Subject: Spray drone for roof repairs

Hello,

We look after metal roofs on warehouses and farm buildings. Most jobs are small, such as a rusting screw head or a weeping lap joint, but each one still needs a lift or ropes and two people. We want a folding quadcopter drone that hovers near the spot and treats it from a steerable aerosol nozzle. Our own equipment workshop will build 50 a year for our crews and keep them running, so damaged parts should come off with ordinary hand tools.

It must use the cans we already buy. They are 53 mm across and 112 mm long, and hold 110 ml at 6 bar. The valve has a 25.4 mm cup and a 4 mm stem, opens at 25 N and has 2 mm of stroke. We need half a litre aboard for each flight. Crews change cans on site in gloves, without tools and without spraying themselves. If power to the sprayer fails, the spraying must stop.

The jet should hit its mark from 2.5 m away. The pilot must be able to aim it from 10° above level to straight down, and 35° to either side, without turning the aircraft.

Our flight permit covers 9 kg at take-off. We need 25 minutes of hover on a charge, and our chargers serve 12-cell packs of 52.8 V. The drone starts from a pad 1.4 m square, with the turning propellers inside its edges. Arms and propellers must fold by hand for carrying.

It works outdoors from -20 to 50 °C and must get home through a shower. Roofs are full of vents, masts and wires, so it has to sense obstacles on all sides, above and below.

This is a middle-priced professional tool. Cost matters, but not more than a safe flight.

Regards,
Roof maintenance, equipment workshop

# The design

**Five cans against nine kilograms**

Half a litre from 110 ml cans means 500 / 110 = 4.5, so five cans. That number drives the aircraft. I add up the masses: hull with frame and electronics 1.7 kg, four arms at 0.59, two legs at 0.17, two packs at 1.35, radar 0.34, spray head 0.4, and five holders with full cans at 0.35. The sum is 9.6 kg, over the permit already. I size everything for 9.6 kg and come back to it in the check.

Each rotor then lifts 9.6 × 9.81 / 4 = 23.5 N in hover. For gusts and hard stops I take twice that, 47 N.

**Rotors that fit the pad and the packs**

A large rotor saves power, but the pad limits the span. With 533 mm propellers and the front motors 740 mm apart, the span is 1,273 mm. Front and rear motors on one side stand 572 mm apart, which leaves 39 mm between tips. The ideal hover power is about 154 W a rotor, 616 W in all. At 0.6 overall efficiency that is about 1,030 W. With 450 mm rotors it would be about 1,220 W, and two 274 Wh packs used to 80% would last under 22 minutes. So 533 mm stays, with 254 mm pitch.

At 0.7 rotor efficiency each shaft needs 220 W. At roughly 3,000 rpm that is 0.7 N m, and 1.4 N m at double thrust. A direct-drive outrunner with a 60 × 9 mm stator, 0.9 N m lasting and 1.5 peak, covers both on paper without a reducer. The 7% to spare at the peak rests on assumed efficiency and speed, so it needs a thrust stand. The motors hang under the arms, which leaves the pod tops free for antennas. Two 8 × 16 × 5 bearings carry each shaft, and its collar passes the lift to the lower one.

**Arms that fold and must carry 15 N m**

The front arm is 317 mm from hinge to motor, so the joint sees 47 × 0.317 = 14.9 N m. A side latch on the hinge would put that moment through a small hook and the pin. Instead a sleeve slides over the root and locks with a 45° twist. An O-ring squeezed by 0.4 mm keeps the lock tight, and a sprung ball clicks at its end. Root and knuckle are 7075 aluminium, turned and milled. The knuckle turns on a 4 mm shoulder bolt with an M3 thread in the root. A pressed pin would need a press to come out, and as each tube is bonded to its knuckle, a broken one couldn't be changed with hand tools.

The arm is a 24 × 22 mm carbon tube. Where it leaves the knuckle's shoulder, 47 N × 272 mm over a section modulus of 399 mm³ gives 32 MPa, against several hundred for carbon laminate. The sleeve's 10 mm lap on the root and the tube's bond aren't worked out yet, and must be, with fatigue. The front hinges lean 22°, so the front arms fold above the rear ones.

The four roots sit between an 8 mm 7075 frame plate and a milled 6061 keel with a 1.5 mm floor. Screwed together these make a braced box, so the hull's skin can be thin.

**Steering a jet under the rotors**

A wide spray would drift in the rotor wash, so I use a solid jet from a 0.8 mm bore. At 6 bar the recoil is at most 2 × 0.6 N/mm² × 0.5 mm² = 0.6 N. A jointed arm would reach further, but it adds mass and shifts the trim. A pan and tilt head is enough. The jet's tip is 80 mm from the tilt axis, so a servo with 0.3 N m lasting could hold 3.7 N there. Hose drag is the main load. Each of the head's two servos drives a hub in a 17 × 26 × 5 bearing, which keeps most of the side load off its gears.

The head hangs from rubber dampers under the nose. With the middle holder, damper plate and leads it puts roughly 0.9 kg ahead of centre, partly balanced by the packs, whose middle lies 37 mm behind it.

**Opening a valve that must shut itself**

One way is to hold every can open and switch the liquid with solenoid valves. Then the hoses stay under pressure and a dead can is hard to change. I push the whole can against a fixed actuator instead, with one servo and cam for each holder.

The cam has 3 mm of throw. From rest it takes up 1.5 mm of clearance, then 2 mm of valve stroke, then 1 mm of a wave spring set to 45 N. That last millimetre absorbs differences in can length. With the valve open, the can's 51 N and the return spring's 38 N act on a 2.6 mm lever, which makes 0.23 N m against the servo's 0.3. A can 1 mm too long raises the peak to about 0.26. The cam stops 60° short of dead centre, so the springs should turn a dead servo back.

Four holders sit on the legs and one under the head's box. A check valve in each actuator shuts an idle or empty holder off from the shared hoses. The caps are bayonets that turn by 25°.

**Making fifty**

Fifty sets a year don't pay for hull moulds, so shells, covers and holders are printed in PA12. That allows bays, gutters and bosses in one piece, with walls mostly of 1.2 to 2 mm. Most metal parts are turned or milled from 6061 and 7075, and brackets are laser-cut and bent from 5052. The blades are the exception. They are moulded in PA6-GF30, because they must match each other in pitch and mass.

**Leads, rain and the order of work**

Each arm's leads run through 9 mm bores past the hinge bolt. Their plugs are at most 5 mm across, so they pass one at a time and meet in a foam disc in the tube. The power board has a fuse for each arm and comes out through a belly hatch. A ducted fan cools the computer with outside air. That air leaves through deck vents, with gutters below them for rain.

The frame, roots, keel and belly go together first. Then come the computer with its fan, shell, arms, power board, flight controller, deck and radar, legs, spray head, holders, propellers and packs. The packs slide in from behind and a quarter-turn latch holds them.

**Check against the brief**

The model that follows has neither the lighter hull, arms and holders nor the sleeve sensors, nor the longer legs or shorter lance named below, so it isn't ready for release.

- Liquid: met, 5 × 110 = 550 ml.
- Cans: met by size, with 53.6 mm between the holder's supports and 4.1 mm for the stem. The stem's height, drawn as 8.9 mm, must be checked on a can.
- Take-off mass, 9 kg: missed, at 9.6 kg. With two leg holders left off it is 8.9 kg, but then it carries only 330 ml. So hull, arms and holders must lose 0.6 kg and whatever the sleeve sensors and any longer legs add, and their strength be worked out again. Failing that, the buyer must say whether 330 ml will do. Either way leaves 0.1 kg at most, on estimated masses, so the loaded drone must be weighed.
- Hover, 25 minutes: narrowly missed on paper, and to be tested. With 1,030 W for the rotors and about 40 W for the electronics, 548 Wh × 0.8 / 1,070 W gives 24.6 minutes, so it hangs on the real efficiencies. The outer leg holders also lie partly under the rotors and cost some lift. Losing that 0.6 kg cures it on paper: 1,030 W × (9 / 9.6)^1.5 = 935 W, and 438 Wh / 975 W gives 27 minutes with warm packs. Cold ones give less, so their data at -20 °C must go into the sum.
- Pad: met, 1,273 mm wide and 1,103 mm long over the discs.
- Aim: met in angle, 15° up to 90° down and 40° each way, but the hoses' drag on the servos has still to be measured in the cold. At full pan the arm passes less than 2 mm from the middle holder's cap.
- Jet at 2.5 m: to be tested in rotor wash.
- Spray stops without power: to be tested, above all with cold grease in the servo.
- Can change: to be tested in gloves. The caps need no tool, and with the cam at rest the cans sit 1.5 mm clear of the push. For the middle can, the head must look straight ahead.
- Folding by hand: met, with sleeves, arms and blades that turn by 45°, 109° and 90° without tools. A safe lock is missed, as no sensor reports an unlocked sleeve and the pilot has to check all four. Each sleeve needs a sensor that blocks take-off until it is locked, which costs a lead per arm. The sensor's seat, its magnet's place and the lead's way have to be worked out.
- Chargers: met, two 12-cell packs of 52.8 V.
- Hand tools: met. Pods, legs and holders unscrew. Once the pod is off, its plugs are parted and the hinge bolt is out, a broken tube comes off with its knuckle and sleeve as one spare.
- Heat, cold and rain: to be tested.
- Obstacle sensing: to be tested. Twelve cameras and six rangers look six ways, and a radar scans around.
- Cost: not costed, so parts and hours have to be priced.

Three more weak spots. On its skids the drone has only 10 mm under a nozzle that points straight down, so the flight controller must raise the nozzle to level for take-off and landing, which isn't in the model yet. If the sprayer's power fails while it points down, those 10 mm are all there is, so the legs must grow or the lance shrink. I estimate the frame's first vibration mode near 27 Hz, which the rotors pass through as they spin up. It must be measured, and the controller kept from holding them near 1,600 rpm. The blade roots need a fatigue test.

design.py (build123d, millimetres) builds the pieces and their assembly, and ends with product, the parts list, where each made piece names the folder of its shop programs. Its other words: bodies: what moves as one, the first standing still; joins: how the copies of a body hold; joints: a tree, each at 0 in the pose drawn; stops: copies that meet at the end of a range; followers: pushed along until they touch; springs: their two ends; cables: drawn only; order: each copy with the way it comes from, and how far; show: about six seconds of the product at work; yearly: how many are made in a year; spec: the ratings, loads, sizes and flows of such a product; drives: what moves each axis; tools: tool points with their payload; balances: it walks, flies, swims or balances. Part 1 of 5:

FILE: design.py
"""Folding quadcopter with a steerable aerosol nozzle and five can holders. The nose points to -y."""
import functools
import math

from build123d import *


# ---------------------------------------------------------------- sizes: layout
ARM_Z = 280                                   # arm axes above the floor; hull pieces have their origin there
FRONT_MOTOR, REAR_MOTOR = (370, -287), (320, 283)
FRONT_SWEEP, REAR_SWEEP = -29, 33             # heading of the left arms
FRONT_ARM, REAR_ARM = 317, 283                # hinge to motor
HINGE_LEAN = 22                               # lifts a folded front arm above the rear one
FOLD = 109

# hull
WALL, PLAY = 1.6, 0.4                         # play: of what goes into a printed hole
PLAN = [(34, -131), (62, -100), (65, -60), (65, 100), (40, 120)]     # half outline, nose to tail
NOSE_Y, TAIL_Y, SIDE_X, PLAN_R = PLAN[0][1], PLAN[-1][1], PLAN[2][0], 9
BELLY_Z, SEAM_Z, DECK_Z, DECK_WALL = -26, 128, 140, 2
BELLY_TAPER = (0.8, 0.96)                     # its floor against the plan, across and along
BAY_X, BAY_Y, BAY_FLOOR, BAY_ROOF = 18.5, -48, 18.5, 110
STUB_W, STUB_FROM, STUB_TO = 38, -62, -12     # fairings over the hinge roots, along each arm
STUB_BLEND = [(-36, 0), (-42, 1), (-46, 4), (-50, 9), (STUB_FROM, 9)]      # the front ones rise into the nose: along the arm, higher
REAR_BLEND = [(-20, 0), (-30, 1), (-38, 3.5), (-44, 8)]              # the rear ones and the legs' flare into the hull's side: along the arm or leg, wider
LEG_BLEND = [(-30, 0), (-20, 1.5), (-12, 5), (-6, 11)]
CHEEK_Z, CHEEK_DEPTH, CHEEK_SLANT = (28, 100), 4, 14                 # hollows in the nose's chamfers
CHEEK_SCREWS = [(10, 52), (37, 110)]          # along the chamfer, high
EYE_X, EYE_Y, EYE_Z, CAMERA_DEPTH = 50, -123, 116, 7                 # forward stereo cameras
PILOT_AT, NOSE_RANGER_AT = (-11, 112), (17, 111)
BAND_Z, SIDE_CAMERAS_Y, SIDE_RANGER_Y = 120, (-34, 87), 12           # side and tail sensors
PAIR_X, DECK_SENSOR_Y, BELLY_SENSOR_Y = 27, 96, 84
DECK_BEACON_Y, BELLY_BEACON_Y, PAYLOAD_WAY_Y = 21, 64, -116
VENT_X, VENT_Y, VENT_SIZE = 44, 53, (9, 44)
GUTTER_X, GUTTER_TOP, SKIRT_Z, SPOUT_Y, THIN = (32.5, 53), 122, 118, 46, 1.2       # rain from the vents runs out through the sides
LIP_H, BELLY_LIP_H = 2.5, 5                   # stand inside the seams of deck and box, and of the belly
TAPE, TAPE_GAP = (2, 4), 1.4                  # a foam strip round the deck's lip, squeezed by 30%
STUB_WALL, DECK_COLLAR = 3.6, 3               # an O-ring on each root seals in the fairing's end; the grommet of the radar's lead stands above the deck
DECK_RIBS_X, DECK_RIB_Y, DECK_RIDGE = (10, 16, 22, 28), (-20, 76), (100, 81)
PORT_AT, PORT_SIZE, BUTTON_Y, BUTTON_D = (14, -116), (22, 9), 57, 12
COMPASS_Y, COMPASS, IMU, GEL_T = 76, (20, 16, 5), (22, 22, 12), 4
INTAKE_X, INTAKE_W, INTAKE_Z = 38, 28, (80, 85, 90, 95, 100)         # air slots in a scoop ahead of each battery
SCOOP_X, SCOOP_Y, SCOOP_Z, INTAKE_SLOT = (21, 63), BAY_Y - 5, (77, 106), 3.5
DECK_SCREWS = [(s * x, y) for x, y in ((55, -72), (56, -8), (56, 56), (46, 102)) for s in (1, -1)]
DECK_SCREW_Z, STUB_SCREW_Z = 131.5, BAY_FLOOR - 0.4
HATCH_WAY, HATCH_LAP, HATCH_SCREWS = (94, 102), 3, [(x, y) for x in (-22, 22) for y in (-56, 56)]        # under the power board
RAIL_X, RAIL_W, RAIL_H, RAIL_TO = 45, 4, 2.5, 96                     # battery guides
BATTERY_W, BATTERY_H, BATTERY_Y = 54, 91, (-46, 120)
BATTERY_SEAM_Z = (-30, 30)                    # where its lids meet its case
BATTERY_Z = BAY_FLOOR + 0.1 + BATTERY_H / 2   # the packs are alike, and turn about this height from one bay to the other
CONTACT_X, CONTACT, CONTACT_L, CONTACT_BACK = 40, (24, 12), 10, 10   # each pack's connector: two blades and four data pins
CONTACT_FLANGE, CONTACT_SCREWS = (41, 16, 1.5), [(s * 17, 0) for s in (1, -1)]
CONTACT_WALL, CONTACT_PLAY, CONTACT_BLADE = 1.5, 0.6, (1.2, 6)
LATCH_Z, LATCH_L, LATCH_D, LATCH_TURN = 64, 62, 32, 90
LATCH_PLUNGER, LATCH_DIMPLE, LATCH_R, LATCH_PEG = (6, 7, 5, 1.5), 4, 11.5, (3.5, 2.5)  # body, length, ball, travel
LATCH_BALL_AT, LATCH_PEG_AT, LATCH_MAGNET_AT, MAGNET = 90, 270, 315, (4, 2)            # degrees round its axis
SHOULDER_D, SHOULDER_L, SHOULDER_THREAD, WAVE_T = 5, 8, 5, 0.5      # the screws of latch and blades, and their wave washers
LATCH_T = SHOULDER_L - WAVE_T

# frame and keel, screwed into a braced box between the hinge roots
FRAME_Z, FRAME_T, FRAME_RAIL_X, FRAME_BAR, BRACE_W = 8, 8, 41, 8, 3
FRAME_TOP = FRAME_Z + FRAME_T
FRAME_WINDOWS = [(-118, -12), (12, 99)]
FRAME_TAIL_Y, EAR_W, EAR_TO = 108, 24, -17.5
KEEL_T, KEEL_PAD, KEEL_POST_D, KEEL_BAR, KEEL_WEB_Y, KEEL_BAYS = 1.5, 2.5, 7, 8, (-96, 94), (-120, -46, 30, 104)
KEEL_Z = -FRAME_Z - KEEL_T
ROOT_SCREWS = [(u, v) for u in (-22, -40) for v in (-7, 7)]
FRONT_STUB_SCREWS, REAR_STUB_SCREWS = [(-22, 0), (-31, -7), (-31, 7)], [(-22, 0)]
KEEL_POSTS = [(s * FRAME_RAIL_X, y) for y in (-86, -60, -30, 30, 62, 86) for s in (1, -1)]
BELLY_SCREWS, POWER_HOLES = KEEL_POSTS[2:4] + KEEL_POSTS[8:10], KEEL_POSTS[4:8]
STACK_Y, STACK_PITCH, STANDOFF, TALL_STANDOFF = -86, 28, 18, 40
STACK_HOLES = [(s * FRAME_RAIL_X, y) for y in (-STACK_PITCH / 2, STACK_PITCH / 2) for s in (1, -1)]
BOARD_T, POWER_BOARD, FLIGHT_BOARD = 1.6, (92, 80), (92, 44)
CORE_T, SINK, SINK_H, FAN_H, FAN_PITCH = 8, 40, 14, 20, 32
# the stack from the frame up: computer, sink and fan, the duct that feeds the fan, and the flight controller, whose sockets lie open just under the deck
CORE_Z = STANDOFF
DUCT_Z = CORE_Z + BOARD_T + TALL_STANDOFF
FLIGHT_Z = DUCT_Z + WALL + TALL_STANDOFF
DUCT_W, DUCT_WALL, DUCT_NECK, DUCT_SEAL = 62, 1, 20, (3, 2, 3)       # its foam frames: free, squeezed, wide

# arm hinge: u runs along the arm from the pin, v toward the folding side
TUBE_D, TUBE_BORE, TUBE_FROM, TUBE_SHORT = 24, 22, 45, 8
ROOT_D, ROOT_TAIL_D, ROOT_TAIL, ROOT_END, CABLE_BORE = 31, 26, (-45, -17), 24, 9
SLOT_W, SLOT_FLOOR, SLOT_BACK = 14, -9, -4
PIN_D, PIN_V, PIN_SEAT, EYE_R = 4, 8, 11, 6
PIN_L, PIN_THREAD = 20, 5                     # the hinge bolt's shoulder ends in the far cheek, which is tapped; as the roots are alike, two bolts go in from below
DISC_D, DISC_H, TONGUE_PLAY = 10, 0.66, 0.04  # a disc spring on the pin brakes the hinge
ROOT_MOUTH_D, KNUCKLE_MOUTH = 12, (12, -5.5)  # the cable way flares toward the hinge
NOSE_D, LOCK_FROM, LOCK_TO, LOCK_D = 30, 12, 49, 38
FLUTES, FLUTE_D, FLUTE_DEPTH, FLUTE_TO, BAND_TO = 18, 4, 1, 27, 34
KNUCKLE_D, KNUCKLE_END, KNUCKLE_BORES, SHOULDER = 28, 75, [(CABLE_BORE, 33), (14, 50), (18.5, 75)], ROOT_END + 0.7
# the sleeve's two grooved pins run in closed tracks of the knuckle. Their ramp presses an O-ring in the sleeve on the root's coned nose, which centres the sleeve
# and keeps about 150 N in the lock whatever the sizes' scatter; the pins end on a level land, where a sprung ball clicks in
LOCK_TURN, LOCK_SLIDE, LOCK_PIN_U, LOCK_PIN, LOCK_PIN_R = 45, ROOT_END + 0.5 - LOCK_FROM, 29.5, (3, 8), 11
ARM_RING, RING_SQUEEZE, RING_GROOVE, NOSE_CONE = (28, 2), 0.4, 2.7, 1.3
LOCK_RING_U = round(ROOT_END - NOSE_CONE - 0.04 + (ARM_RING[1] / 2 - RING_SQUEEZE) * math.sqrt(2), 1)
LOCK_SHOULDER, ROOT_RING_U = LOCK_RING_U + ARM_RING[1] / 2, STUB_TO - STUB_WALL / 2
TRACK_W, TRACK_FLOOR, TRACK_RAMP, TRACK_V = 5, 9.4, 1, (5.4, 3.2, -4.35)
LOCK_PLUNGER, LOCK_BALL_U, LOCK_DIMPLE = (4, 5, 3, 0.8), 30.5, 2.4   # body, length, ball, travel
TUBE_KEY, KEY_INSET = (2, 5), 2               # a pin in a notch at each end of the tube keeps the motor upright
# in the tube's outer end the hull's leads meet the pod's in plugs that pass every bore of the arm one after another; a foam disc holds them
ARM_LEADS = {"plus": (5, 0, 5.2), "minus": (5, 180, 5.2), "signal": (5, 270, 5.2), "aerial": (4, 90, 5.2)}       # diameter, degrees and radius in the tube
ARM_PLUG_X, ARM_PLUG_L, PLUG_HOLDER_T = -45, 12, 5

# motor pod: origin on the motor's axis at the arm's height, x outward
MOTOR_D, MOTOR_Z = 67, -26
TRAY_W, TRAY_TOP, TRAY_CEILING = 46, -16.5, -18.5
CLAMP_X, CLAMP_D, CLAMP_FILLET, SLIT = (-38, -5), 32, 4.2, 2
CLAMP_GROOVES_X, GROOVE_W, GROOVE_Y = (-28, -15), 4, 13.8
LUG_W, LUG_TOP, CLAMP_SCREW_Z, CLAMP_SCREWS_X = 14, 21, 17, (-33.5, -10)
MOTOR_SCREWS = [(x, y) for x in (-21, 21) for y in (-19, 19)]
POD_SCREWS, POD_WAY_X, POD_WAY_D = [(14, -18.5), (14, 18.5)], 7, 13
POD_BOSS_D, POD_BOSS_TOP, POD_EAR_T = 6, TRAY_TOP + 3, 1.6           # the cover goes on last, and is screwed from above
# the controller is screwed onto three lands of the motor's base, two of them beside its transistors, under which a soft pad of 1 mm is squeezed by 30%
ESC_ARMS, ESC_R, ESC_SCREWS = (33, 41, 27), 30.5, [(13.4, -17.4), (13.4, 17.4), (-26.4, 4.6)]
LAND_D, LAND_H, PAD_X, PAD_W = 4.6, 0.7, (11.5, 23), 26
FRONT_POD = [(TRAY_TOP, -4.7, 31, 30, 7), (14, -4.7, 31, 29, 7), (33, 4, 28, 24, 7), (95, 8, 24, 16, 6)]      # z, x from, x to, width, corner
REAR_POD = [(TRAY_TOP, -4.7, 31, 30, 7), (14, -4.7, 31, 29, 7), (31, 6, 37, 29, 9)]
POD_WALL, ANTENNA_X, DOME_X, DOME_D, DOME_H = 1.4, 16, 23, (52, 40), 42
SEAL_T, SEAL_BORE = 4, 8
CAPACITOR, CAPACITOR_PITCH, CAPACITOR_X, CLIP_T = (10, 16), 5, 20.5, 1                 # the capacitor lies in a clip on the mount

# motor: origin on top of its base
BASE_T, BEARING_688, BEARING_Z = 5, (8, 16, 5), (-8.5, -18.5)
STATOR_D, STATOR_BORE, STATOR_Z, TEETH, POLES = 60, 22, (-17, -8), 24, 28
YOKE_BORE, YOKE_Z, BELL_Z, BELL_BOSS_Z = 64.6, (-20, -5.6), -23, -25
BASE_VENT_Y, LEAD_SLOT_X, BELL_VENT_R, BELL_VENTS = 27, 26, 23, 6
HUB_SCREWS, BLADE_PIVOT = [(0, -9), (0, 9)], 22
PROP_D, PROP_PITCH, BLADE_T, BLADE_EYE, NYLON_T = 533, 254, 4, 20, 1
HUB_T, HUB_GAP, HUB_W, HUB_POST = SHOULDER_THREAD, NYLON_T + BLADE_T + WAVE_T, 26, 23.7
HUB_PLATE_T, PLATE_EYE = SHOULDER_L - HUB_GAP, SHOULDER_D + 0.05
# from the bolt, leading edge, trailing edge, thickness, share of the pitch
BLADE = [(14, 10, -10, 4, 0), (22, 10.5, -10.5, 4, 0.12), (34, 13, -14, 4, 0.5), (50, 17, -19, 4, 0.87), (70, 20, -21.5, 4, 1), (95, 20, -21.5, 3.7, 1),
         (125, 18.5, -19.5, 3.3, 1), (155, 16, -17, 2.9, 1), (185, 13, -14, 2.4, 1), (210, 9.5, -12, 2, 1), (230, 4.5, -10.5, 1.7, 1), (PROP_D / 2 - BLADE_PIVOT, -2.5, -10, 1.4, 1)]
BLADE_LAND, GATE_X = 0.8, -9.3

# legs: z runs up the leg from the frame's underside
LEG_LEAN, LEG_X, LEG_D, LEG_BORE, SKID_Z = 25, 66, 22, 20, 12
LEG_L = (ARM_Z + FRAME_Z - SKID_Z) / math.cos(math.radians(LEG_LEAN))
SOCKET_D, SOCKET_FLOOR, SOCKET_END, KEY_Z, RING_H, COLLAR_Z, COLLAR_PITCH = 30, -18, -56, -21, 5, (-64, -44), 1.5
LEG_SCREWS = [(-6, -5.5), (-6, 5.5), (5, -5), (5, 5)]
STRAP_Z, STRAP_WAY, SKID_D, SKID_L, TEE_L, TEE_H, TEE_FLOOR = -100, 13, 16, 312, 52, 42, 11

# radar: origin on the deck
RADAR_Y, RADAR_D, RADAR_H = -72, (75, 70), 129
RADAR_BASE, RADAR_PLATE, FIN_H, FIN_PITCH, FIN_GAP, FIN_SLOPE = (62, -37, 40), 3, 22, 6, 4, 50
FIN_LANES = [((k - 4.5) * FIN_PITCH, y) for k in range(10) for y in ([(-60, -15), (15, 60)] if k in (4, 5) else [(-60, 60)])]
RADAR_FEET = [(s * 36, y) for y in (-28, 34) for s in (1, -1)]
RADAR_BOLTS, RADAR_FLOOR_T, RADAR_SKIRT, RADAR_POST_Y, RADAR_POST_D = [(0, -11), (0, 11)], 6, 3, -15.5, 6
TURNTABLE_Z, PANEL_SCREWS = (20.5, 24.5), [(0, -14), (0, 14)]

# nose bracket and damper plate
SHEET_T, BEND_R, BEND_K, BRACKET_SLOPE, STRUT_W = 3, 3, 0.38, 49, 9
BRACKET_X, BRACKET_Z, TIP_X, TIP_Z, TIP_REACH = 22, 12, 68, -62, 8
DAMPER_H, REAR_DAMPER = 16, (43, -76)
GIMBAL_Y, GIMBAL_D, GIMBAL_H, GIMBAL_SCREWS = -125, 48, (18, 10), [(x, y) for x in (-12, 12) for y in (-12, 12)]

# control box: origin on the pan axis, under its floor
HEAD_Y, HEAD_Z = -206, 178
BOX_W, BOX_Y, BOX_H, LID_H, BOX_FLOOR, BOX_R = 62, (-24, 184), 21, 8, 2, (22, 8)
LID_SCREWS = [(s * 26, y) for y in (14, 166) for s in (1, -1)]
LID_SKIRT_Y, LID_SKIRT_H, BOX_DRAINS = (36, 160), 12, [(s * 20, y) for y in (38, 172) for s in (1, -1)]
SPRAY_BOARD, SPRAY_BOARD_Y, SPRAY_BOARD_Z = (54, 110), 104, 6
SPRAY_HOLES = [(x, y) for x in (-23, 23) for y in (-51, 51)]
OUTLET_Z, SIDE_OUTLET_Y = 11.5, 28
LEAD_SOCKETS_X, LEAD_SOCKET_D, LEAD_SOCKET_L, LEAD_PLUG_L = (0, 20, 10, -20, -10), 7, 9, 25            # one for each holder, in the box's tail
CABLE_HOLE, LEAD_X = 10, 22                   # a lead's plug passes the hole, and a split grommet closes it
# servo: origin on its horn's face, z toward the load
SERVO_CASE, SERVO_W, SERVO_Z, SERVO_LUG_Z, SERVO_HOLES = (-7.5, 22.5), 13, (-27, -3.5), (-15, -13), (-11.5, 26.5)
HORN_D, HORN_T, HORN_PCD = 16, 3, 12
BEARING_6803, HUB_H, HOUSING_D, PAN_HORN_Z = (17, 26, 5), 8, 33, -1
# pan arm: origin on the pan axis; nozzle carrier: origin on the tilt axis, nozzle toward -y
TILT_AT, TILT_HORN_X, NOZZLE_DOWN = (-35, -79), 28, 62
ARM_RISE = math.degrees(math.atan2(-TILT_AT[1], -TILT_AT[0]))
CAN_WAY_D, PAN_DISC_T, PAN_DISC_D = 55, 5, (18, 26)                  # the arm's disc is coned and its side hollowed, so that the middle holder's cap comes off and its can slides out
CARRIER_X, CARRIER_FLOOR, CARRIER_Y = (-24, 14.5, 20), (-14, -10), (-22, 13)
NOZZLE_X, MANIFOLD = -15, ((-10, 7.5), (-18, 13), (-10, 6))
MANIFOLD_SCREWS, CAMERA_SCREWS, FINDER_SCREWS = [(4.5, -9.5), (4.5, 9.5)], [(-5, 7), (5, 7)], [(-5, -14), (5, -14)]
CAMERA_X, LANCE_L, JET_L, JET_BORE = 4, 45, 16, 0.8
O_RING, SEAL_GAP = (4, 1.5), 1.2              # squeezed by a fifth
LANCE_SEAT, LANCE_THREAD, LANCE_RELIEF, JET_STUD = 13, 9.6, 1.6, 7

# can holder: z runs forward from the bulkhead, the slider is on +y
HOLDER_D, SLEEVE_L, SPIGOT_D, SPIGOT_L, CAP_END, BUSH_END, COVER_D, COVER_L = 65, 118, 59, 14, 152, 156, 63.5, 65
LUG_Z, LUG_D, LUG_ARC, LUG_TURN, LUG_ANGLES, DETENT, DETENT_D = (125, 129), SPIGOT_D + 2.6, 14, 25, (30, 150, 270), 0.4, 4
SLIDER_Z, SLIDER_L, SLIDER_NECK, SLIDER_HEAD, SLIDER_R, RAIL_R = 34, 56, 8, 14, (35.5, 38), 33
NOTCH, SLIDER_PAD = 1.5, 1.4                  # takes the thumb screw's tip; thickens the wall under the slider
RAIL_L, THUMB_SCREWS = 48, ((10, 8), (25, 12))                        # length and head; the middle holder's stands out beside the box
CAN_D, CAN_Z, CAN_L, STEM_D, STEM_END = 53, 13.1, 112, 4, 134
SHANK_D, SHANK_END, SHANK_THREAD, STEM_SOCKET, FITTING_L = 8, BUSH_END + 0.3, 5.5, 5.5, 14
STEM_RING, GROOVE_D, GROOVE_Z = (4, 1), 5.7, (STEM_END - 3.7, STEM_END - 2.3)          # squeezed by 15%
STEM_L, VALVE_STROKE, CHECK_VALVE = 17.5, 2, (4, 8)                  # a check valve in each actuator shuts an idle or empty holder off from the hoses
CHECK_TOP = SHANK_END - SHANK_THREAD + 1.2
# the cam has three places: at rest clear of the can, touching it with the valve shut (as drawn), and open.
# Its track is a ball bearing and it opens short of dead centre, so the springs turn a servo without power or pulses back, and the valve shuts
CAM_BEARING, CAM_THROW, CAM_T, CAM_Z, CAM_HORN_X, CAM_TOUCH, CAM_OPEN = (20, 27, 4), 3, 5, -32, 1.5, 60, 120
BACKED_OFF, CAM_LIFT = (round(CAM_THROW * (1 - math.cos(math.radians(a))), 1) for a in (CAM_TOUCH, CAM_OPEN))
PUSH_TRAVEL, OVERRUN = CAM_LIFT - BACKED_OFF, 0.8
PUSH_STOPS = [-BACKED_OFF - OVERRUN, PUSH_TRAVEL + OVERRUN]
FOOT_Z = CAM_Z + CAM_BEARING[1] / 2 - CAM_THROW + BACKED_OFF
BULKHEAD_T, FOLLOWER_D, FOOT_D, FOOT_T, PLATE_T, BUFFER_T = 3, 8, 15, 3, 1.5, 2
GUIDE_Z, GUIDE_BORE = (FOOT_Z + FOOT_T + PUSH_STOPS[1], -1), FOLLOWER_D + PLAY
FOLLOWER_TOP, FOLLOWER_THREAD, PLATE_TOP = GUIDE_Z[1] - PUSH_STOPS[0], 10.5, CAN_Z - BUFFER_T
# a wave spring, set to 45 N, stands between follower and push plate: it opens the valve, and yields once the stem bottoms, so that the servo never stalls
OVERTRAVEL, OVERTRAVEL_SPRING, SEAT_T, SEAT_SHANK = 3, (16, 11), 1.5, 6
OVERTRAVEL_Z = (FOLLOWER_TOP + SEAT_T, PLATE_TOP - PLATE_T)
# the cam's far side runs in a bearing in a bridge
BEARING_684, CAM_PIN, BRIDGE_X, BRIDGE_T, BRIDGE_SCREWS_Y = (4, 9, 4), (4, 10), -6.5, 4, (-20.5, 20.5)
SPRING_D, SPRING_WIRE, SPRING_FREE, SPRING_L = 14, 1.3, 23.5, -BULKHEAD_T - FOOT_Z - FOOT_T
SERVO_WALL_X, COVER_SCREWS = (8, CAM_HORN_X - SERVO_LUG_Z[1]), [(11.25, -11), (11.25, 11)]
GUSSET_Y = (17.5, 19)
TANK_Z, TANK_AT, CLAMP_BOLT, CLAMP_SLIT = 77, (54, 3.5), (17, 18), 1.2
MAIN_HOLDER_Y, HOSE_D, HOSE_BORE, TEE_Y, TEE_REACH, HOSE_R = -26, 4, 2.5, -168, 15, 28

# plugs and solder pads on the boards
BATTERY_PLUGS, ARM_PLUGS = [(-9.5, -31), (9.5, -31)], [(-26.5, -32), (26.5, -32), (-26.5, 32), (26.5, 32)]       # the power board hangs upside down
BATTERY_POLES, ARM_POLES, POWER_PLUGS = 7.2, 5, {"avionics": (8, 34), "payload": (-10, 34)}
FLIGHT_PLUGS = {"arm 1": (21, 17), "arm 2": (-21, 17), "arm 3": (31, 17), "arm 4": (-31, 17), "supply": (8, 17), "computer": (-9, 17), "radar": (0, -17), "fan": (-11, -17), "payload": (-20, -17),
                "inertia": (-30, -17), "compass": (-34, 0), "packs": (21, -17), "button": (32, -17), "latch": (35, 0)}
ESC_PADS = {"plus": (5.3, 2.4), "minus": (5.3, -2.4), "signal": (-6.3, 16.4), "light": (-12.8, 16.4), "store plus": (9, 1.7), "store minus": (9, -1.7)}
PHASE_PADS = [(LEAD_SLOT_X, y) for y in (-6.5, 0, 6.5)]
SPRAY_PLUGS = {"pan": (-14, -48), "tilt": (-6.5, -48), "camera": (6, -51), "finder": (14, -44), "socket": (11, -13)}
CAN_PLUGS = [(x, 48) for x in (0, 15, 7.5, -15, -7.5)]


# ---------------------------------------------------------------- features
X, Y, Z = Vector(1, 0, 0), Vector(0, 1, 0), Vector(0, 0, 1)
CUT, KEEP = Mode.SUBTRACT, Mode.INTERSECT
LEAD_IN = 0.5
SUNK_D = 6.76                                 # ISO 10642 M3
CORE = {2: 1.6, 2.5: 2.05, 3: 2.5, 4: 3.3, 5: 4.2, 6: 5, 8: 6.8}     # tap drills
sin, cos, tan = (lambda a, f=f: f(math.radians(a)) for f in (math.sin, math.cos, math.tan))


def facing(at, way):
    """A place whose z points along way."""
    return Location(Plane(Vector(at), z_dir=Vector(way)))


def point(place, x=0, y=0, z=0):
    return (place * Pos(x, y, z)).position


def heading(place, way=Z):
    return point(place, *way) - place.position


def rod(at, way, d, length):
    return Solid.make_cylinder(d / 2, length, Plane(Vector(at), z_dir=Vector(way)))


def slab(x, y, z):
    (x0, x1), (y0, y1), (z0, z1) = sorted(x), sorted(y), sorted(z)
    return Pos(x0, y0, z0) * Solid.make_box(x1 - x0, y1 - y0, z1 - z0)


def boss(at, way, d, length, mode=Mode.ADD):
    add(rod(at, way, d, length), mode=mode)


def drill(at, way, d, depth):
    boss(at, way, d, depth, CUT)


def lead_in(at, way, d):
    add(Solid.make_cone(d / 2 + LEAD_IN, d / 2, LEAD_IN, Plane(Vector(at), z_dir=Vector(way))), mode=CUT)


def tapped(at, way, d, depth):
    """A blind thread, with the tap drill's hole under it."""
    drill(at, way, d, depth)
    drill(at, way, CORE[d], depth + 0.5 * d)


def countersunk(spots, z, depth, d=3.4):
    """Holes for ISO 10642 M3, driven downward."""
    hole = Solid.revolve(half_section([(d, -depth), (d, (d - SUNK_D) / 2), (SUNK_D, 0), (SUNK_D, 0.5)]), 360, Axis.Z)
    add([Pos(v.X, v.Y, z) * hole for v in spots], mode=CUT)


def block(x, y, z, mode=Mode.ADD, place=Location()):
    add(place * slab(x, y, z), mode=mode)


def both(size):
    return -size / 2, size / 2


def steps(start, *rows, inside=False, edge=0.3):
    """The (diameter, z) outline of a turned face from rows of (diameter, z where it ends), with its outer corners chamfered."""
    out, back = [], 2 * edge * (1 if inside else -1)
    for k, (d, end) in enumerate(rows):
        proud = [not 0 <= n < len(rows) or (rows[n][0] - d) * back > 4 * edge * edge for n in (k - 1, k + 1)]
        out += [(d + back, start), (d, start + edge)] if proud[0] else [(d, start)]
        out += [(d, end - edge), (d + back, end)] if proud[1] else [(d, end)]
        start = end
    return out


def outline(points, plane=Plane.XY):
    return plane * Face(Wire.make_polygon([Vector(*p) for p in points]))


def half_section(outside, inside=None, axis="Z"):
    inside = inside or [(0, outside[0][1]), (0, outside[-1][1])]
    points = outside + inside[::-1]
    return outline([(d / 2, z) for d, z in points], Plane.XZ) if axis == "Z" else outline([(u, d / 2) for d, u in points])


def rounded(x, y, r, z=0):
    with BuildSketch(Plane.XY.offset(z)) as s:
        with Locations((sum(x) / 2, sum(y) / 2)):
            RectangleRounded(x[1] - x[0], y[1] - y[0], r)
    return s.sketch


def ring(d, bore, height, z=0):
    with BuildPart() as p:
        boss((0, 0, z), Z, d, height)
        drill((0, 0, z), Z, bore, height)
    return p.part


def polar(r, angle, z=0):
    return Vector(r * cos(angle), r * sin(angle), z)


def seated(plunger, dimple):
    """How high the middle of a plunger's ball stands over the rim of its dimple."""
    return math.sqrt(plunger[2] ** 2 - dimple ** 2) / 2


# ---------------------------------------------------------------- places
SIDES = (1, -1)
HULL = Pos(0, 0, ARM_Z)
# front left, front right, rear left, rear right
ARM_LENGTHS = [FRONT_ARM, FRONT_ARM, REAR_ARM, REAR_ARM]
ARMS_ON_HULL = [Pos(s * x, y, 0) * Rot(0, 0, 90 + s * (sweep - 90)) * Pos(-length, 0, 0)
                for (x, y), sweep, length in ((FRONT_MOTOR, FRONT_SWEEP, FRONT_ARM), (REAR_MOTOR, REAR_SWEEP, REAR_ARM)) for s in SIDES]
ARMS = [HULL * a for a in ARMS_ON_HULL]
ROLLS = [HINGE_LEAN, 180 - HINGE_LEAN, 180, 0]
HINGES = [a * Rot(roll, 0, 0) for a, roll in zip(ARMS, ROLLS)]
PINS = [h * Pos(0, PIN_V, PIN_SEAT) for h in HINGES]
LOCK_PINS = [Rot(a - LOCK_TURN / 2, 0, 0) * Pos(LOCK_PIN_U, 0, LOCK_PIN_R) for a in (0, 180)]
KNUCKLE_R, LOCK_DETENT = KNUCKLE_D / 2 - 0.025, facing((LOCK_BALL_U, -KNUCKLE_D / 2 - 0.05, 0), Y)
LOCK_BALL = facing((LOCK_BALL_U, -KNUCKLE_R - seated(LOCK_PLUNGER, LOCK_DIMPLE), 0), Y)
KNUCKLE_KEY = facing((TUBE_FROM + KEY_INSET, 0, TUBE_D / 2), -Z)
MOUNT_KEY = facing((-TUBE_SHORT - KEY_INSET, CLAMP_D / 2, 0), -Y)
PODS = [a * Pos(length, 0, 0) for a, length in zip(ARMS, ARM_LENGTHS)]
MOTORS = [p * Pos(0, 0, MOTOR_Z) for p in PODS]
CAPACITOR_CLIP = Pos(CAPACITOR_X, 0, TRAY_TOP + CLIP_T + CAPACITOR[0] / 2) * Rot(-90, 0, 0)
PLUG_HOLDER = Location(Plane((ARM_PLUG_X, 0, 0), x_dir=Y, z_dir=X))
PLUG_SEATS = {name: PLUG_HOLDER * Pos(polar(r, a)) for name, (_, a, r) in ARM_LEADS.items()}
SPINS = [-1, 1, 1, -1]                        # seen from above, 1 is anticlockwise
HUBS = [m * Pos(0, 0, BELL_BOSS_Z) for m in MOTORS]
BLADES = [h * Rot(0, 0, a) * Pos(BLADE_PIVOT, 0, -HUB_T - NYLON_T - BLADE_T / 2) for h in HUBS for a in (0, 180)]
STUB_SCREWS = [point(a, u, v) for k, a in enumerate(ARMS_ON_HULL) for u, v in (FRONT_STUB_SCREWS if k < 2 else REAR_STUB_SCREWS)]
LEG_SEATS = [Rot(0, 0, 90 - 90 * s) * Pos(LEG_X, 0, FRAME_Z) for s in SIDES]
LEGS = [HULL * seat * Rot(0, -LEG_LEAN, 0) for seat in LEG_SEATS]
SKIDS = [leg * Pos(0, 0, -LEG_L) for leg in LEGS]
CHEEK_TURN = math.degrees(math.atan2(PLAN[1][1] - PLAN[0][1], PLAN[1][0] - PLAN[0][0]))
CHEEKS = [Location(Plane((s * PLAN[0][0], NOSE_Y, 0), x_dir=(s * cos(CHEEK_TURN), sin(CHEEK_TURN), 0), z_dir=(s * sin(CHEEK_TURN), -cos(CHEEK_TURN), 0))) for s in SIDES]
CHEEK_SEATS = [c * Pos(t + CHEEK_DEPTH * (z < CHEEK_Z[1]), s * z, -2 - CHEEK_DEPTH / 2 * (z < CHEEK_Z[1])) for c, s in zip(CHEEKS, SIDES) for t, z in CHEEK_SCREWS]


def on_wall(at, out, along):
    """A sensor's seat on the inside of a wall."""
    return Location(Plane(Vector(at), x_dir=along, z_dir=out))


SHELL_CAMERAS = ([on_wall((s * EYE_X, EYE_Y + WALL, EYE_Z), -Y, X) for s in SIDES]
                 + [on_wall((s * (SIDE_X - WALL), y, BAND_Z), X * s, Y) for s in SIDES for y in SIDE_CAMERAS_Y]
                 + [on_wall((s * PAIR_X, TAIL_Y - WALL, BAND_Z), Y, X) for s in SIDES])
SHELL_RANGERS = [on_wall((NOSE_RANGER_AT[0], NOSE_Y + WALL, NOSE_RANGER_AT[1]), -Y, Z),
                 *[on_wall((s * (SIDE_X - WALL), SIDE_RANGER_Y, BAND_Z), X * s, Y) for s in SIDES], on_wall((0, TAIL_Y - WALL, BAND_Z), Y, X)]
PILOT = on_wall((PILOT_AT[0], NOSE_Y + WALL, PILOT_AT[1]), -Y, X)
DECK_CAMERAS = [on_wall((s * PAIR_X, DECK_SENSOR_Y, DECK_Z - DECK_WALL), Z, X) for s in SIDES]
DECK_RANGER, DECK_BEACON = (on_wall((0, y, DECK_Z - DECK_WALL), Z, X) for y in (DECK_SENSOR_Y, DECK_BEACON_Y))
BELLY_CAMERAS = [on_wall((s * PAIR_X, BELLY_SENSOR_Y, BELLY_Z + WALL), -Z, X) for s in SIDES]
BELLY_RANGER, BELLY_BEACON = (on_wall((0, y, BELLY_Z + WALL), -Z, X) for y in (BELLY_SENSOR_Y, BELLY_BEACON_Y))
BAYS = [Pos(0, 0, BATTERY_Z) * Rot(0, a, 0) for a in (0, 180)]
CONTACT_IN_BAY = on_wall((CONTACT_X, BAY_Y, 0), Y, X)
BATTERY_CONTACTS = [bay * CONTACT_IN_BAY for bay in BAYS]
INTAKE_MIDDLE, DUCT_BACK = sum(SCOOP_Z) / 2, SCOOP_Y - WALL - DUCT_SEAL[1]
INTAKES = [on_wall((s * INTAKE_X, SCOOP_Y - WALL, INTAKE_MIDDLE), -Y, X) for s in SIDES]
DECK_SOCKET = HULL * Pos(26, -12, BAY_ROOF + WALL)                   # the deck's sensors are plugged in here
LATCH_ON_HULL = on_wall((0, TAIL_Y, LATCH_Z), Y, X)
LATCH = HULL * LATCH_ON_HULL
LATCH_DETENT, LATCH_BALL = (LATCH * Pos(polar(LATCH_R, LATCH_BALL_AT, z)) for z in (-0.1, -seated(LATCH_PLUNGER, LATCH_DIMPLE)))
LATCH_SENSOR = LATCH * Pos(polar(LATCH_R, LATCH_MAGNET_AT, -4))
BUTTON, COMPASS_SEAT = HULL * Pos(0, BUTTON_Y, DECK_Z), HULL * Pos(0, COMPASS_Y, DECK_Z - DECK_WALL)
IMU_SEAT = HULL * Pos(0, 0, FRAME_TOP + GEL_T)
RADAR = HULL * Pos(0, RADAR_Y, DECK_Z)
STACK = HULL * Pos(0, STACK_Y, FRAME_TOP)
POWER = HULL * Pos(0, 0, KEEL_Z - KEEL_PAD) * Rot(0, 180, 0)

PLATE_Z = BELLY_Z - DAMPER_H - SHEET_T
BRACKET_TAB = 6
BRACKET_RUN = ((BRACKET_Z - TIP_Z) - BRACKET_TAB - (BEND_R + SHEET_T)) / sin(BRACKET_SLOPE)
TIP_Y = NOSE_Y - (BEND_R + SHEET_T) - BRACKET_RUN * cos(BRACKET_SLOPE) - TIP_REACH
PLATE_RUN = (PLATE_Z - (TIP_Z - DAMPER_H - SHEET_T) - (2 * BEND_R + SHEET_T) * (1 - cos(BRACKET_SLOPE))) / sin(BRACKET_SLOPE)
PLATE_FLAT = GIMBAL_Y - TIP_Y - TIP_REACH - PLATE_RUN * cos(BRACKET_SLOPE) - (2 * BEND_R + SHEET_T) * sin(BRACKET_SLOPE)
BRACKET = HULL * Location(Plane((0, NOSE_Y, BRACKET_Z), x_dir=-X, z_dir=-Y))
DAMPER_PLATE = HULL * Pos(0, GIMBAL_Y, PLATE_Z) * Rot(0, 0, 180)
DAMPERS = [HULL * Pos(s * x, y, z) for x, y, z in ((TIP_X, TIP_Y, TIP_Z), (*REAR_DAMPER, BELLY_Z)) for s in SIDES]
GIMBAL = HULL * Pos(0, GIMBAL_Y, PLATE_Z)
BOX = Pos(0, HEAD_Y, HEAD_Z)
PAN_SERVO_IN_BOX = Location(Plane((0, 0, PAN_HORN_Z), x_dir=Y, z_dir=-Z))
PAN_SERVO = BOX * PAN_SERVO_IN_BOX
PAN_ARM = BOX * Pos(0, 0, PAN_HORN_Z - HUB_H)
TILT_SERVO_ON_ARM = Location(Plane((TILT_HORN_X, *TILT_AT), x_dir=(0, cos(ARM_RISE), sin(ARM_RISE)), z_dir=-X))
TILT_SERVO = PAN_ARM * TILT_SERVO_ON_ARM
CARRIER = PAN_ARM * Pos(0, *TILT_AT) * Rot(NOZZLE_DOWN, 0, 0)
TILT_HUB = CARRIER * Location(Plane((TILT_HORN_X, 0, 0), x_dir=Y, z_dir=-X))
NOZZLE = CARRIER * Pos(NOZZLE_X, 0, 0)
LANCE = NOZZLE * facing((0, MANIFOLD[1][0], 0), -Y)
JET = LANCE * Pos(0, 0, LANCE_L + NYLON_T)
HORN_HOLES = [(HORN_PCD / 2 * cos(a), HORN_PCD / 2 * sin(a)) for a in (0, 90, 180, 270)]

TANK_X = LEG_X + (ARM_Z + FRAME_Z - TANK_Z) * tan(LEG_LEAN)
TANK_CLAMPS, CLAMP_HALVES = [Pos(s * TANK_X, 0, TANK_Z) * Rot(0, 0, 90 - 90 * s) for s in SIDES], [Rot(0, a, 0) for a in (0, 180)]
CLAMP_SIDES = [c * half for c in TANK_CLAMPS for half in CLAMP_HALVES]
CLAMP_SPLIT = Rot(0, -LEG_LEAN, 0)
MAIN_HOLDER_IN_BOX = Pos(0, MAIN_HOLDER_Y - HEAD_Y, -SLIDER_R[1] - 3) * Rot(90, 0, 0)
# the middle holder, then left outer, left inner, right outer, right inner
HOLDERS = [BOX * MAIN_HOLDER_IN_BOX] + [Pos(s * (TANK_X + t * TANK_AT[0]), SLIDER_Z, TANK_Z + t * TANK_AT[1]) * Rot(0, -90 * s * t, 0) * Rot(90, 0, 0) for s in SIDES for t in SIDES]
CAM_SERVO_IN_HOLDER = Location(Plane((CAM_HORN_X, 0, CAM_Z), x_dir=-Z, z_dir=-X))
CAM_SERVOS = [h * CAM_SERVO_IN_HOLDER for h in HOLDERS]
CAMS = [place * Rot(0, 0, CAM_TOUCH) for place in CAM_SERVOS]
CAM_TRACKS = [place * Pos(CAM_THROW, 0, CAM_T - CAM_BEARING[2]) for place in CAMS]
BRIDGE = Location(Plane((BRIDGE_X, 0, CAM_Z), x_dir=Y, z_dir=-X))
CAM_PIN_Z = CAM_HORN_X - BRIDGE_X + BRIDGE_T - CAM_PIN[1]
TANK_IN_CLAMP = Pos(TANK_AT[0], SLIDER_Z, TANK_AT[1]) * Rot(0, -90, 0) * Rot(90, 0, 0)
RAIL_LOCK = on_wall((SLIDER_HEAD, sum(SLIDER_R) / 2, SLIDER_Z), X, Y)
RAIL_LOCKS = [HOLDERS[0] * RAIL_LOCK] + [c * TANK_IN_CLAMP * RAIL_LOCK for c in CLAMP_SIDES]
TANK_ROLL, TANK_SPAN = math.degrees(math.atan2(TANK_AT[1], TANK_AT[0])), math.hypot(*TANK_AT)
HOSE_TEES = [Pos(s * TANK_X, TEE_Y, TANK_Z) * Rot(0, -s * TANK_ROLL, 0) for s in SIDES]
TANK_HOSES = [tee * Rot(0, 90 - 90 * s * t, 0) for s, tee in zip(SIDES, HOSE_TEES) for t in SIDES]
SERVOS = [PAN_SERVO, TILT_SERVO, *CAM_SERVOS]
BOX_OUTLET, LEAD_SOCKETS = facing((BOX_W / 2, SIDE_OUTLET_Y, OUTLET_Z), -X), [facing((x, BOX_Y[1], OUTLET_Z), Y) for x in LEAD_SOCKETS_X]
CABLE_GROMMETS = [HULL * Pos(0, PAYLOAD_WAY_Y, BELLY_Z), BOX * BOX_OUTLET]
LEAD_GROMMETS = [h * Pos(LEAD_X, 0, -COVER_L) for h in HOLDERS]


# ---------------------------------------------------------------- hull
def plan(z, inset=0, taper=(1, 1)):
    half = [(x * taper[0], y * taper[1]) for x, y in PLAN]
    with BuildSketch(Plane.XY.offset(z)) as s:
        Polygon(*half, *[(-x, y) for x, y in half[::-1]], align=None)
        fillet(s.vertices(), PLAN_R)
        if inset:
            offset(amount=-inset)
    return s.sketch


def stub_section(arm, u, room):
    with BuildSketch(Plane(arm * Location(Plane.YZ.offset(u)))) as s:
        with Locations((0, (FRAME_TOP - BAY_FLOOR + WALL) / 2 * room)):
            RectangleRounded(STUB_W - 2 * WALL * room, BAY_FLOOR + (FRAME_TOP - WALL if room else BAY_FLOOR), 4 if room else 7)
    return s.sketch


def stub_blend(arm):
    return [arm * Location(Plane.YZ) * rounded(both(STUB_W - 1), (2, BAY_FLOOR - 0.2 + rise), 6.5, u) for u, rise in STUB_BLEND]


def rear_blend(arm, side):
    return [arm * Location(Plane.YZ) * rounded(sorted((0, -side * (STUB_W / 2 - 0.5 + more))), (-14, BAY_FLOOR - 0.5), 6.5, u) for u, more in REAR_BLEND + [(STUB_FROM, REAR_BLEND[-1][1])]]


def cheek(place, side, depth, grow):
    """Three outlines of the hollow in a chamfer of the nose: its floor, its rim, and beyond. Its top rises toward the side."""
    outlines = []
    for z, more in ((-CHEEK_DEPTH, grow), (1, 6 + grow), (9, 6.5 + grow)):
        low, high = CHEEK_Z[0] + 5 - more, CHEEK_Z[1] - 5 + more
        with BuildSketch(Plane.XY.offset(z - depth)) as s:
            Polygon(*[(t, side * h) for t, h in ((12 - more, low), (62, low), (62, high + CHEEK_SLANT / 2), (12 - more, high - CHEEK_SLANT))][::side], align=None)
            fillet(s.vertices(), 5 + more)
        outlines.append(place * s.sketch)
    return outlines


@functools.cache
def hull_form(room):
    """Belly and shell as one solid with the fairings of arms and legs, or the room inside them."""
    w = WALL * room
    with BuildPart() as p:
        loft([plan(BELLY_Z + w, w * 0.6, BELLY_TAPER), plan(-2, w)], ruled=True)
        extrude(plan(-2, w), SEAM_Z + room + 2)
        for place, side in zip(CHEEKS, SIDES):
            loft(cheek(place, side, w, w / 2), ruled=True, mode=CUT)
        for arm in ARMS_ON_HULL:
            extrude(stub_section(arm, STUB_FROM, room), STUB_TO - STUB_FROM - STUB_WALL * room)
        for arm in [] if room else ARMS_ON_HULL[:2]:
            loft(stub_blend(arm), ruled=True)
        for arm, s in [] if room else zip(ARMS_ON_HULL[2:], SIDES):
            loft(rear_blend(arm, s), ruled=True)
        for seat in LEG_SEATS:
            leg = seat * Rot(0, -LEG_LEAN, 0)
            boss(point(leg, z=19), heading(leg, -Z), SOCKET_D + 0.5 + 2 * (WALL - w), 19 - COLLAR_Z[1] - 1.5 + 3 * room)
            if not room:
                loft([leg * rounded(both(SOCKET_D - 8), both(SOCKET_D + 2 * more), 10, z) for z, more in LEG_BLEND + [(8, LEG_BLEND[-1][1])]], ruled=True)
        for s in SIDES:
            block((s * (BAY_X - w), s * 120), (BAY_Y - w, 170), (FRAME_TOP if room else BAY_FLOOR, BAY_ROOF + w), CUT)
            block((s * (SCOOP_X[0] - w), s * (120 if room else SCOOP_X[1])), (SCOOP_Y - w, BAY_Y + 1), (SCOOP_Z[0] - 3 * room, BAY_ROOF + w if room else SCOOP_Z[1]), CUT)
    return p.part


def sensor_ports(cameras=(), rangers=(), beacons=()):
    add([rod(point(place), heading(place), d, 4) for places, d in ((cameras, 9 + PLAY), (beacons, 12 + PLAY)) for place in places], mode=CUT)
    extrude([place * rounded(both(24 + PLAY), both(10 + PLAY), 5).face() for place in rangers], 4, mode=CUT)


def root_openings():
    add([rod(point(arm, STUB_TO - STUB_WALL - 1.4), heading(arm, X), ROOT_D + 1, STUB_WALL + 2) for arm in ARMS_ON_HULL], mode=CUT)


def belly_rim(z, inset):
    """The room's outline at the seam, into the fairings of the arms."""
    with BuildSketch(Plane.XY.offset(z)) as s:
        add(plan(0, WALL + inset))
        for arm in ARMS_ON_HULL:
            add(arm * rounded((STUB_FROM, STUB_TO - STUB_WALL - inset), both(STUB_W - 2 * (WALL + inset)), 0.2))
    return s.sketch

def make_belly():
    dampers = [(s * REAR_DAMPER[0], REAR_DAMPER[1]) for s in SIDES]
    with BuildPart() as lip:                                         # rain in the seam runs out again
        for inset, z, mode in ((-0.8, (-THIN - 0.3, -0.3), Mode.ADD), (PLAY, (-0.3, BELLY_LIP_H), Mode.ADD), (PLAY + 1, (-2, BELLY_LIP_H), CUT)):
            extrude(belly_rim(z[0], inset), z[1] - z[0], mode=mode)
        add([rod(point(seat * Rot(0, -LEG_LEAN, 0), z=19), heading(seat * Rot(0, -LEG_LEAN, 0), -Z), SOCKET_D + 0.6, 40) for seat in LEG_SEATS], mode=CUT)
        add([arm * slab((STUB_TO - STUB_WALL - 2, STUB_TO), both(ROOT_D + 1), (0, BELLY_LIP_H)) for arm in ARMS_ON_HULL], mode=CUT)
    with BuildPart() as p:
        add(hull_form(False))
        add([hull_form(True), slab(both(400), both(400), (0, 200))], mode=CUT)
        add(lip.part)
        root_openings()
        add([rod((x, y, BELLY_Z + 1), Z, 9.5, KEEL_Z - BELLY_Z - 1) for x, y in BELLY_SCREWS] + [rod((x, y, BELLY_Z + 1), Z, 14, SHEET_T - 1) for x, y in dampers])
        add([rod((x, y, BELLY_Z), Z, 6.5, KEEL_Z - BELLY_Z - 2) for x, y in BELLY_SCREWS], mode=CUT)
        add([rod((x, y, BELLY_Z), Z, 3.4, KEEL_Z - BELLY_Z) for x, y in BELLY_SCREWS + dampers], mode=CUT)
        sensor_ports(BELLY_CAMERAS, [BELLY_RANGER], [BELLY_BEACON])
        drill((0, PAYLOAD_WAY_Y, BELLY_Z), Z, CABLE_HOLE, 3)         # payload cable
        add([rod((x, y, BELLY_Z + 1), Z, 7, 8) for x, y in HATCH_SCREWS])
        add([rod((x, y, BELLY_Z), Z, 2.3, 9) for x, y in HATCH_SCREWS], mode=CUT)
        extrude(rounded(*map(both, HATCH_WAY), 3, BELLY_Z), WALL + 0.1, mode=CUT)
    return p.part


def make_belly_hatch():
    """The power board comes out this way, and two holes drain the hull."""
    with BuildPart() as p:
        with BuildSketch():
            RectangleRounded(*[size + 2 * HATCH_LAP for size in HATCH_WAY], 3 + HATCH_LAP)
            with Locations(*HATCH_SCREWS):
                Circle(4.5)
                Circle(1.7, mode=CUT)
            with GridLocations(0, HATCH_WAY[1] - 12, 1, 2):
                Circle(1.5, mode=CUT)
        extrude(amount=-WALL)
        with BuildSketch():                                          # locating rim
            RectangleRounded(*[size - 2 * PLAY for size in HATCH_WAY], 3)
            offset(amount=-1.2, mode=CUT)
        extrude(amount=WALL)
    return p.part


def make_main_shell():
    eyes, cheek_screws = SHELL_CAMERAS[:2], [(point(place, z=2.5), heading(place, -Z)) for place in CHEEK_SEATS]
    feet = [BAY_ROOF + 1 if y > BAY_Y else SEAM_Z - 10 for _, y in DECK_SCREWS]
    detent, peg = (point(LATCH_ON_HULL, *polar(LATCH_R, a)) for a in (LATCH_BALL_AT, LATCH_PEG_AT))
    contact_screws, roof = [point(place, x, y) for place in BATTERY_CONTACTS for x, y in CONTACT_SCREWS], BAY_ROOF + WALL
    with BuildPart() as lip:
        extrude(plan(SEAM_Z - THIN, WALL - 0.5), THIN)
        extrude(plan(SEAM_Z, WALL + TAPE_GAP), TAPE[1] + 0.5)
        extrude(plan(SEAM_Z - THIN, WALL + TAPE_GAP + 1), TAPE[1] + 0.5 + THIN, mode=CUT)
    with BuildPart() as p:
        add(hull_form(False))
        add([rod(point(place, z=WALL), Y, 19, 20) for place in eyes])
        add([hull_form(True), slab(both(400), both(400), (-200, 0))], mode=CUT)
        root_openings()
        # bezels, screw bosses, and the guides and stops of the batteries
        extrude(SHELL_RANGERS[0] * rounded(both(29), both(14), 6.9, WALL), 1)
        add([rod(point(PILOT, z=WALL), -Y, 27, 2), rod((0, TAIL_Y, LATCH_Z), -Y, 11, 9), rod(detent, -Y, 11, 9), rod(peg, Y, *LATCH_PEG)] + [rod(at, way, 8, 2.5 + WALL + 0.2) for at, way in cheek_screws]
            + [rod((x, y, foot), Z, 7, SEAM_Z - foot) for (x, y), foot in zip(DECK_SCREWS, feet)]
            + [slab((s * (RAIL_X - RAIL_W / 2), s * (RAIL_X + RAIL_W / 2)), (BAY_Y, RAIL_TO), (z, z + RAIL_H)) for s in SIDES for z in (BAY_FLOOR, BAY_ROOF - RAIL_H)]
            + [slab((s * (RAIL_X - 12), s * (RAIL_X + 8)), (BAY_Y, BATTERY_Y[0]), (z, z + 6)) for s in SIDES for z in (BAY_FLOOR, BAY_ROOF - 6)])
        add([slab(both(2 * BAY_X - 1), (TAIL_Y - depth, TAIL_Y - 1), (LATCH_Z - h, LATCH_Z + h)) for depth, h in ((4, 22), (12, 1.5))])
        add([slab((x, math.copysign(min(abs(x) + 11, SIDE_X - 2), x)), (y - 1, y + 1), (foot, SEAM_Z)) for (x, y), foot in zip(DECK_SCREWS, feet)])
        add([lip.part] + [rod(at, -Y, 7, 9) for at in contact_screws]
            + [slab((s * (BAY_X - 1), s * (SIDE_X - 1)), (BAY_Y - 6, BAY_Y - 1), (BATTERY_Z - 1, BATTERY_Z + 1)) for s in SIDES])
        # a gutter under each vent, with a spout through the side
        for s in SIDES:
            along, across = (VENT_Y - VENT_SIZE[1] / 2 - 4, VENT_Y + VENT_SIZE[1] / 2 + 4), [s * x for x in GUTTER_X]
            block(across, along, (roof - 1, GUTTER_TOP))
            block((across[1] - s, s * (SIDE_X - 1)), (SPOUT_Y - 3 - THIN, SPOUT_Y + 3 + THIN), (roof - 1, roof + 2 + THIN))
            block((across[0] + s * THIN, across[1] - s * THIN), (along[0] + THIN, along[1] - THIN), (roof, GUTTER_TOP), CUT)
            block((s * VENT_X, s * (SIDE_X + 1)), (SPOUT_Y - 3, SPOUT_Y + 3), (roof, roof + 2), CUT)
        # windows and holes
        add([rod(point(place), Y, 14, 30) for place in eyes] + [rod(point(PILOT), -Y, 19 + PLAY, 5), rod((0, TAIL_Y, LATCH_Z), -Y, 5, 10), rod(detent, -Y, LATCH_PLUNGER[0] + 0.2, LATCH_PLUNGER[1] + 0.1)]
            + [rod(at, way, 4.8, 2.5) for at, way in cheek_screws] + [place * slab(both(CONTACT[0] + PLAY), both(CONTACT[1] + PLAY), (-CONTACT_BACK, 0)) for place in BATTERY_CONTACTS]
            + [rod(at, -Y, 2.3, 9) for at in contact_screws]
            + [slab((s * INTAKE_X - INTAKE_W / 2, s * INTAKE_X + INTAKE_W / 2), (SCOOP_Y - 3, SCOOP_Y + 1), (z, z + INTAKE_SLOT)) for s in SIDES for z in INTAKE_Z], mode=CUT)
        add([rod(at, way, 2.4, 5) for at, way in cheek_screws] + [rod((x, y, SEAM_Z), -Z, 2.3, 8) for x, y in DECK_SCREWS]
            + [rod((s * BRACKET_X, NOSE_Y, BRACKET_Z), Y, 3.4, 3) for s in SIDES], mode=CUT)
        sensor_ports(SHELL_CAMERAS, SHELL_RANGERS)
        countersunk(STUB_SCREWS, STUB_SCREW_Z, 3, 3.8)
    return p.part


def make_deck_gasket():
    with BuildPart() as p:
        extrude(plan(SEAM_Z, WALL + TAPE_GAP - TAPE[0]), TAPE[1])
        extrude(plan(SEAM_Z, WALL + TAPE_GAP), TAPE[1], mode=CUT)
    return p.part


DUCT_MOUTH = (INTAKE_W + 2, SCOOP_Z[1] - SCOOP_Z[0])


def make_fan_duct():
    """Joins both intakes to the fan, which so draws outside air only and drives it through the sink and out by the deck's vents. It also braces the tall standoffs."""
    front, back, side = -SINK / 2 - PLAY - DUCT_WALL, DUCT_BACK - STACK_Y, INTAKE_X + DUCT_MOUTH[0] / 2 + DUCT_SEAL[2]
    middle, t = INTAKE_MIDDLE - FRAME_TOP, DUCT_WALL
    low, top = (middle + s * (DUCT_MOUTH[1] / 2 + DUCT_SEAL[2]) for s in (-1, 1))
    with BuildPart() as p:
        extrude(rounded(both(DUCT_W), (front, back - 1), 3, DUCT_Z), top - DUCT_Z)
        extrude(rounded(both(2 * side), (DUCT_NECK + 1, back), 1, low), top - low)
        extrude(outline([(back, low), (back - 2, low - 4), (back - 3, low - 4), (back - 2, low)], Plane.YZ), side - 1, both=True)       # leads in over the foam
        extrude(rounded(both(-2 * front), (front, -front), 3, DUCT_Z), -5)
        for y in both(STACK_PITCH):
            extrude(rounded(both(2 * FRAME_RAIL_X + 8), (y - 4, y + 4), 3.9, DUCT_Z), WALL)
            extrude(outline([(-FRAME_RAIL_X + 4, DUCT_Z + 1), (FRAME_RAIL_X - 4, DUCT_Z + 1), (DUCT_W / 2 - 0.5, DUCT_Z + 14), (0.5 - DUCT_W / 2, DUCT_Z + 14)], Plane.XZ.offset(-y)), t / 2, both=True)
        extrude(rounded(both(DUCT_W - 2 * t), (front + t, back - 2), 2, DUCT_Z + WALL), top - t - DUCT_Z - WALL, mode=CUT)
        block(both(2 * (side - t)), (DUCT_NECK + 1 + t, back - t), (low + t, top - t), CUT)
        extrude(rounded(both(SINK + 2 * PLAY), both(SINK + 2 * PLAY), 2, DUCT_Z - 5), 5 + WALL, mode=CUT)
        for s in SIDES:
            block([s * INTAKE_X + x for x in both(DUCT_MOUTH[0])], (back - 2, back), [middle + z for z in both(DUCT_MOUTH[1])], CUT)
        for x, y in STACK_HOLES:
            drill((x, y, DUCT_Z), Z, 3.4, WALL)
    return p.part


def make_duct_seal():
    with BuildPart() as p:
        with BuildSketch():
            RectangleRounded(*[size + 2 * DUCT_SEAL[2] for size in DUCT_MOUTH], 1.5)
            Rectangle(*DUCT_MOUTH, mode=CUT)
        extrude(amount=DUCT_SEAL[0])
    return p.part


def make_camera_bracket():
    """Backs the forward cameras; the four screws in the nose's chamfers hold it."""
    y = EYE_Y + WALL + CAMERA_DEPTH
    with BuildPart() as p:
        block(both(2 * EYE_X - 8), (y, y + 3), (EYE_Z - 12, EYE_Z + 6))
        for s, low, high in zip(SIDES, CHEEK_SEATS[::2], CHEEK_SEATS[1::2]):
            foot, head = point(low, z=-8), point(high, z=-7)
            block((s * 31, s * 36), (y, y + 3), (foot.Z, EYE_Z))
            extrude(outline([(s * 40, y + 1), (s * 45.5, y + 1), (head.X, head.Y), (head.X - s * 4, head.Y + 1)], Plane.XY.offset(head.Z)), 2, both=True)
        for place in CHEEK_SEATS:
            boss(point(place, z=-WALL - 0.2), heading(place, -Z), 5.5, 7)
            drill(point(place), heading(place, -Z), 1.7, 8)
        drill(point(PILOT), Y, 8, 30)
        drill(point(SHELL_RANGERS[0]), Y, 8, 30)
    return p.part
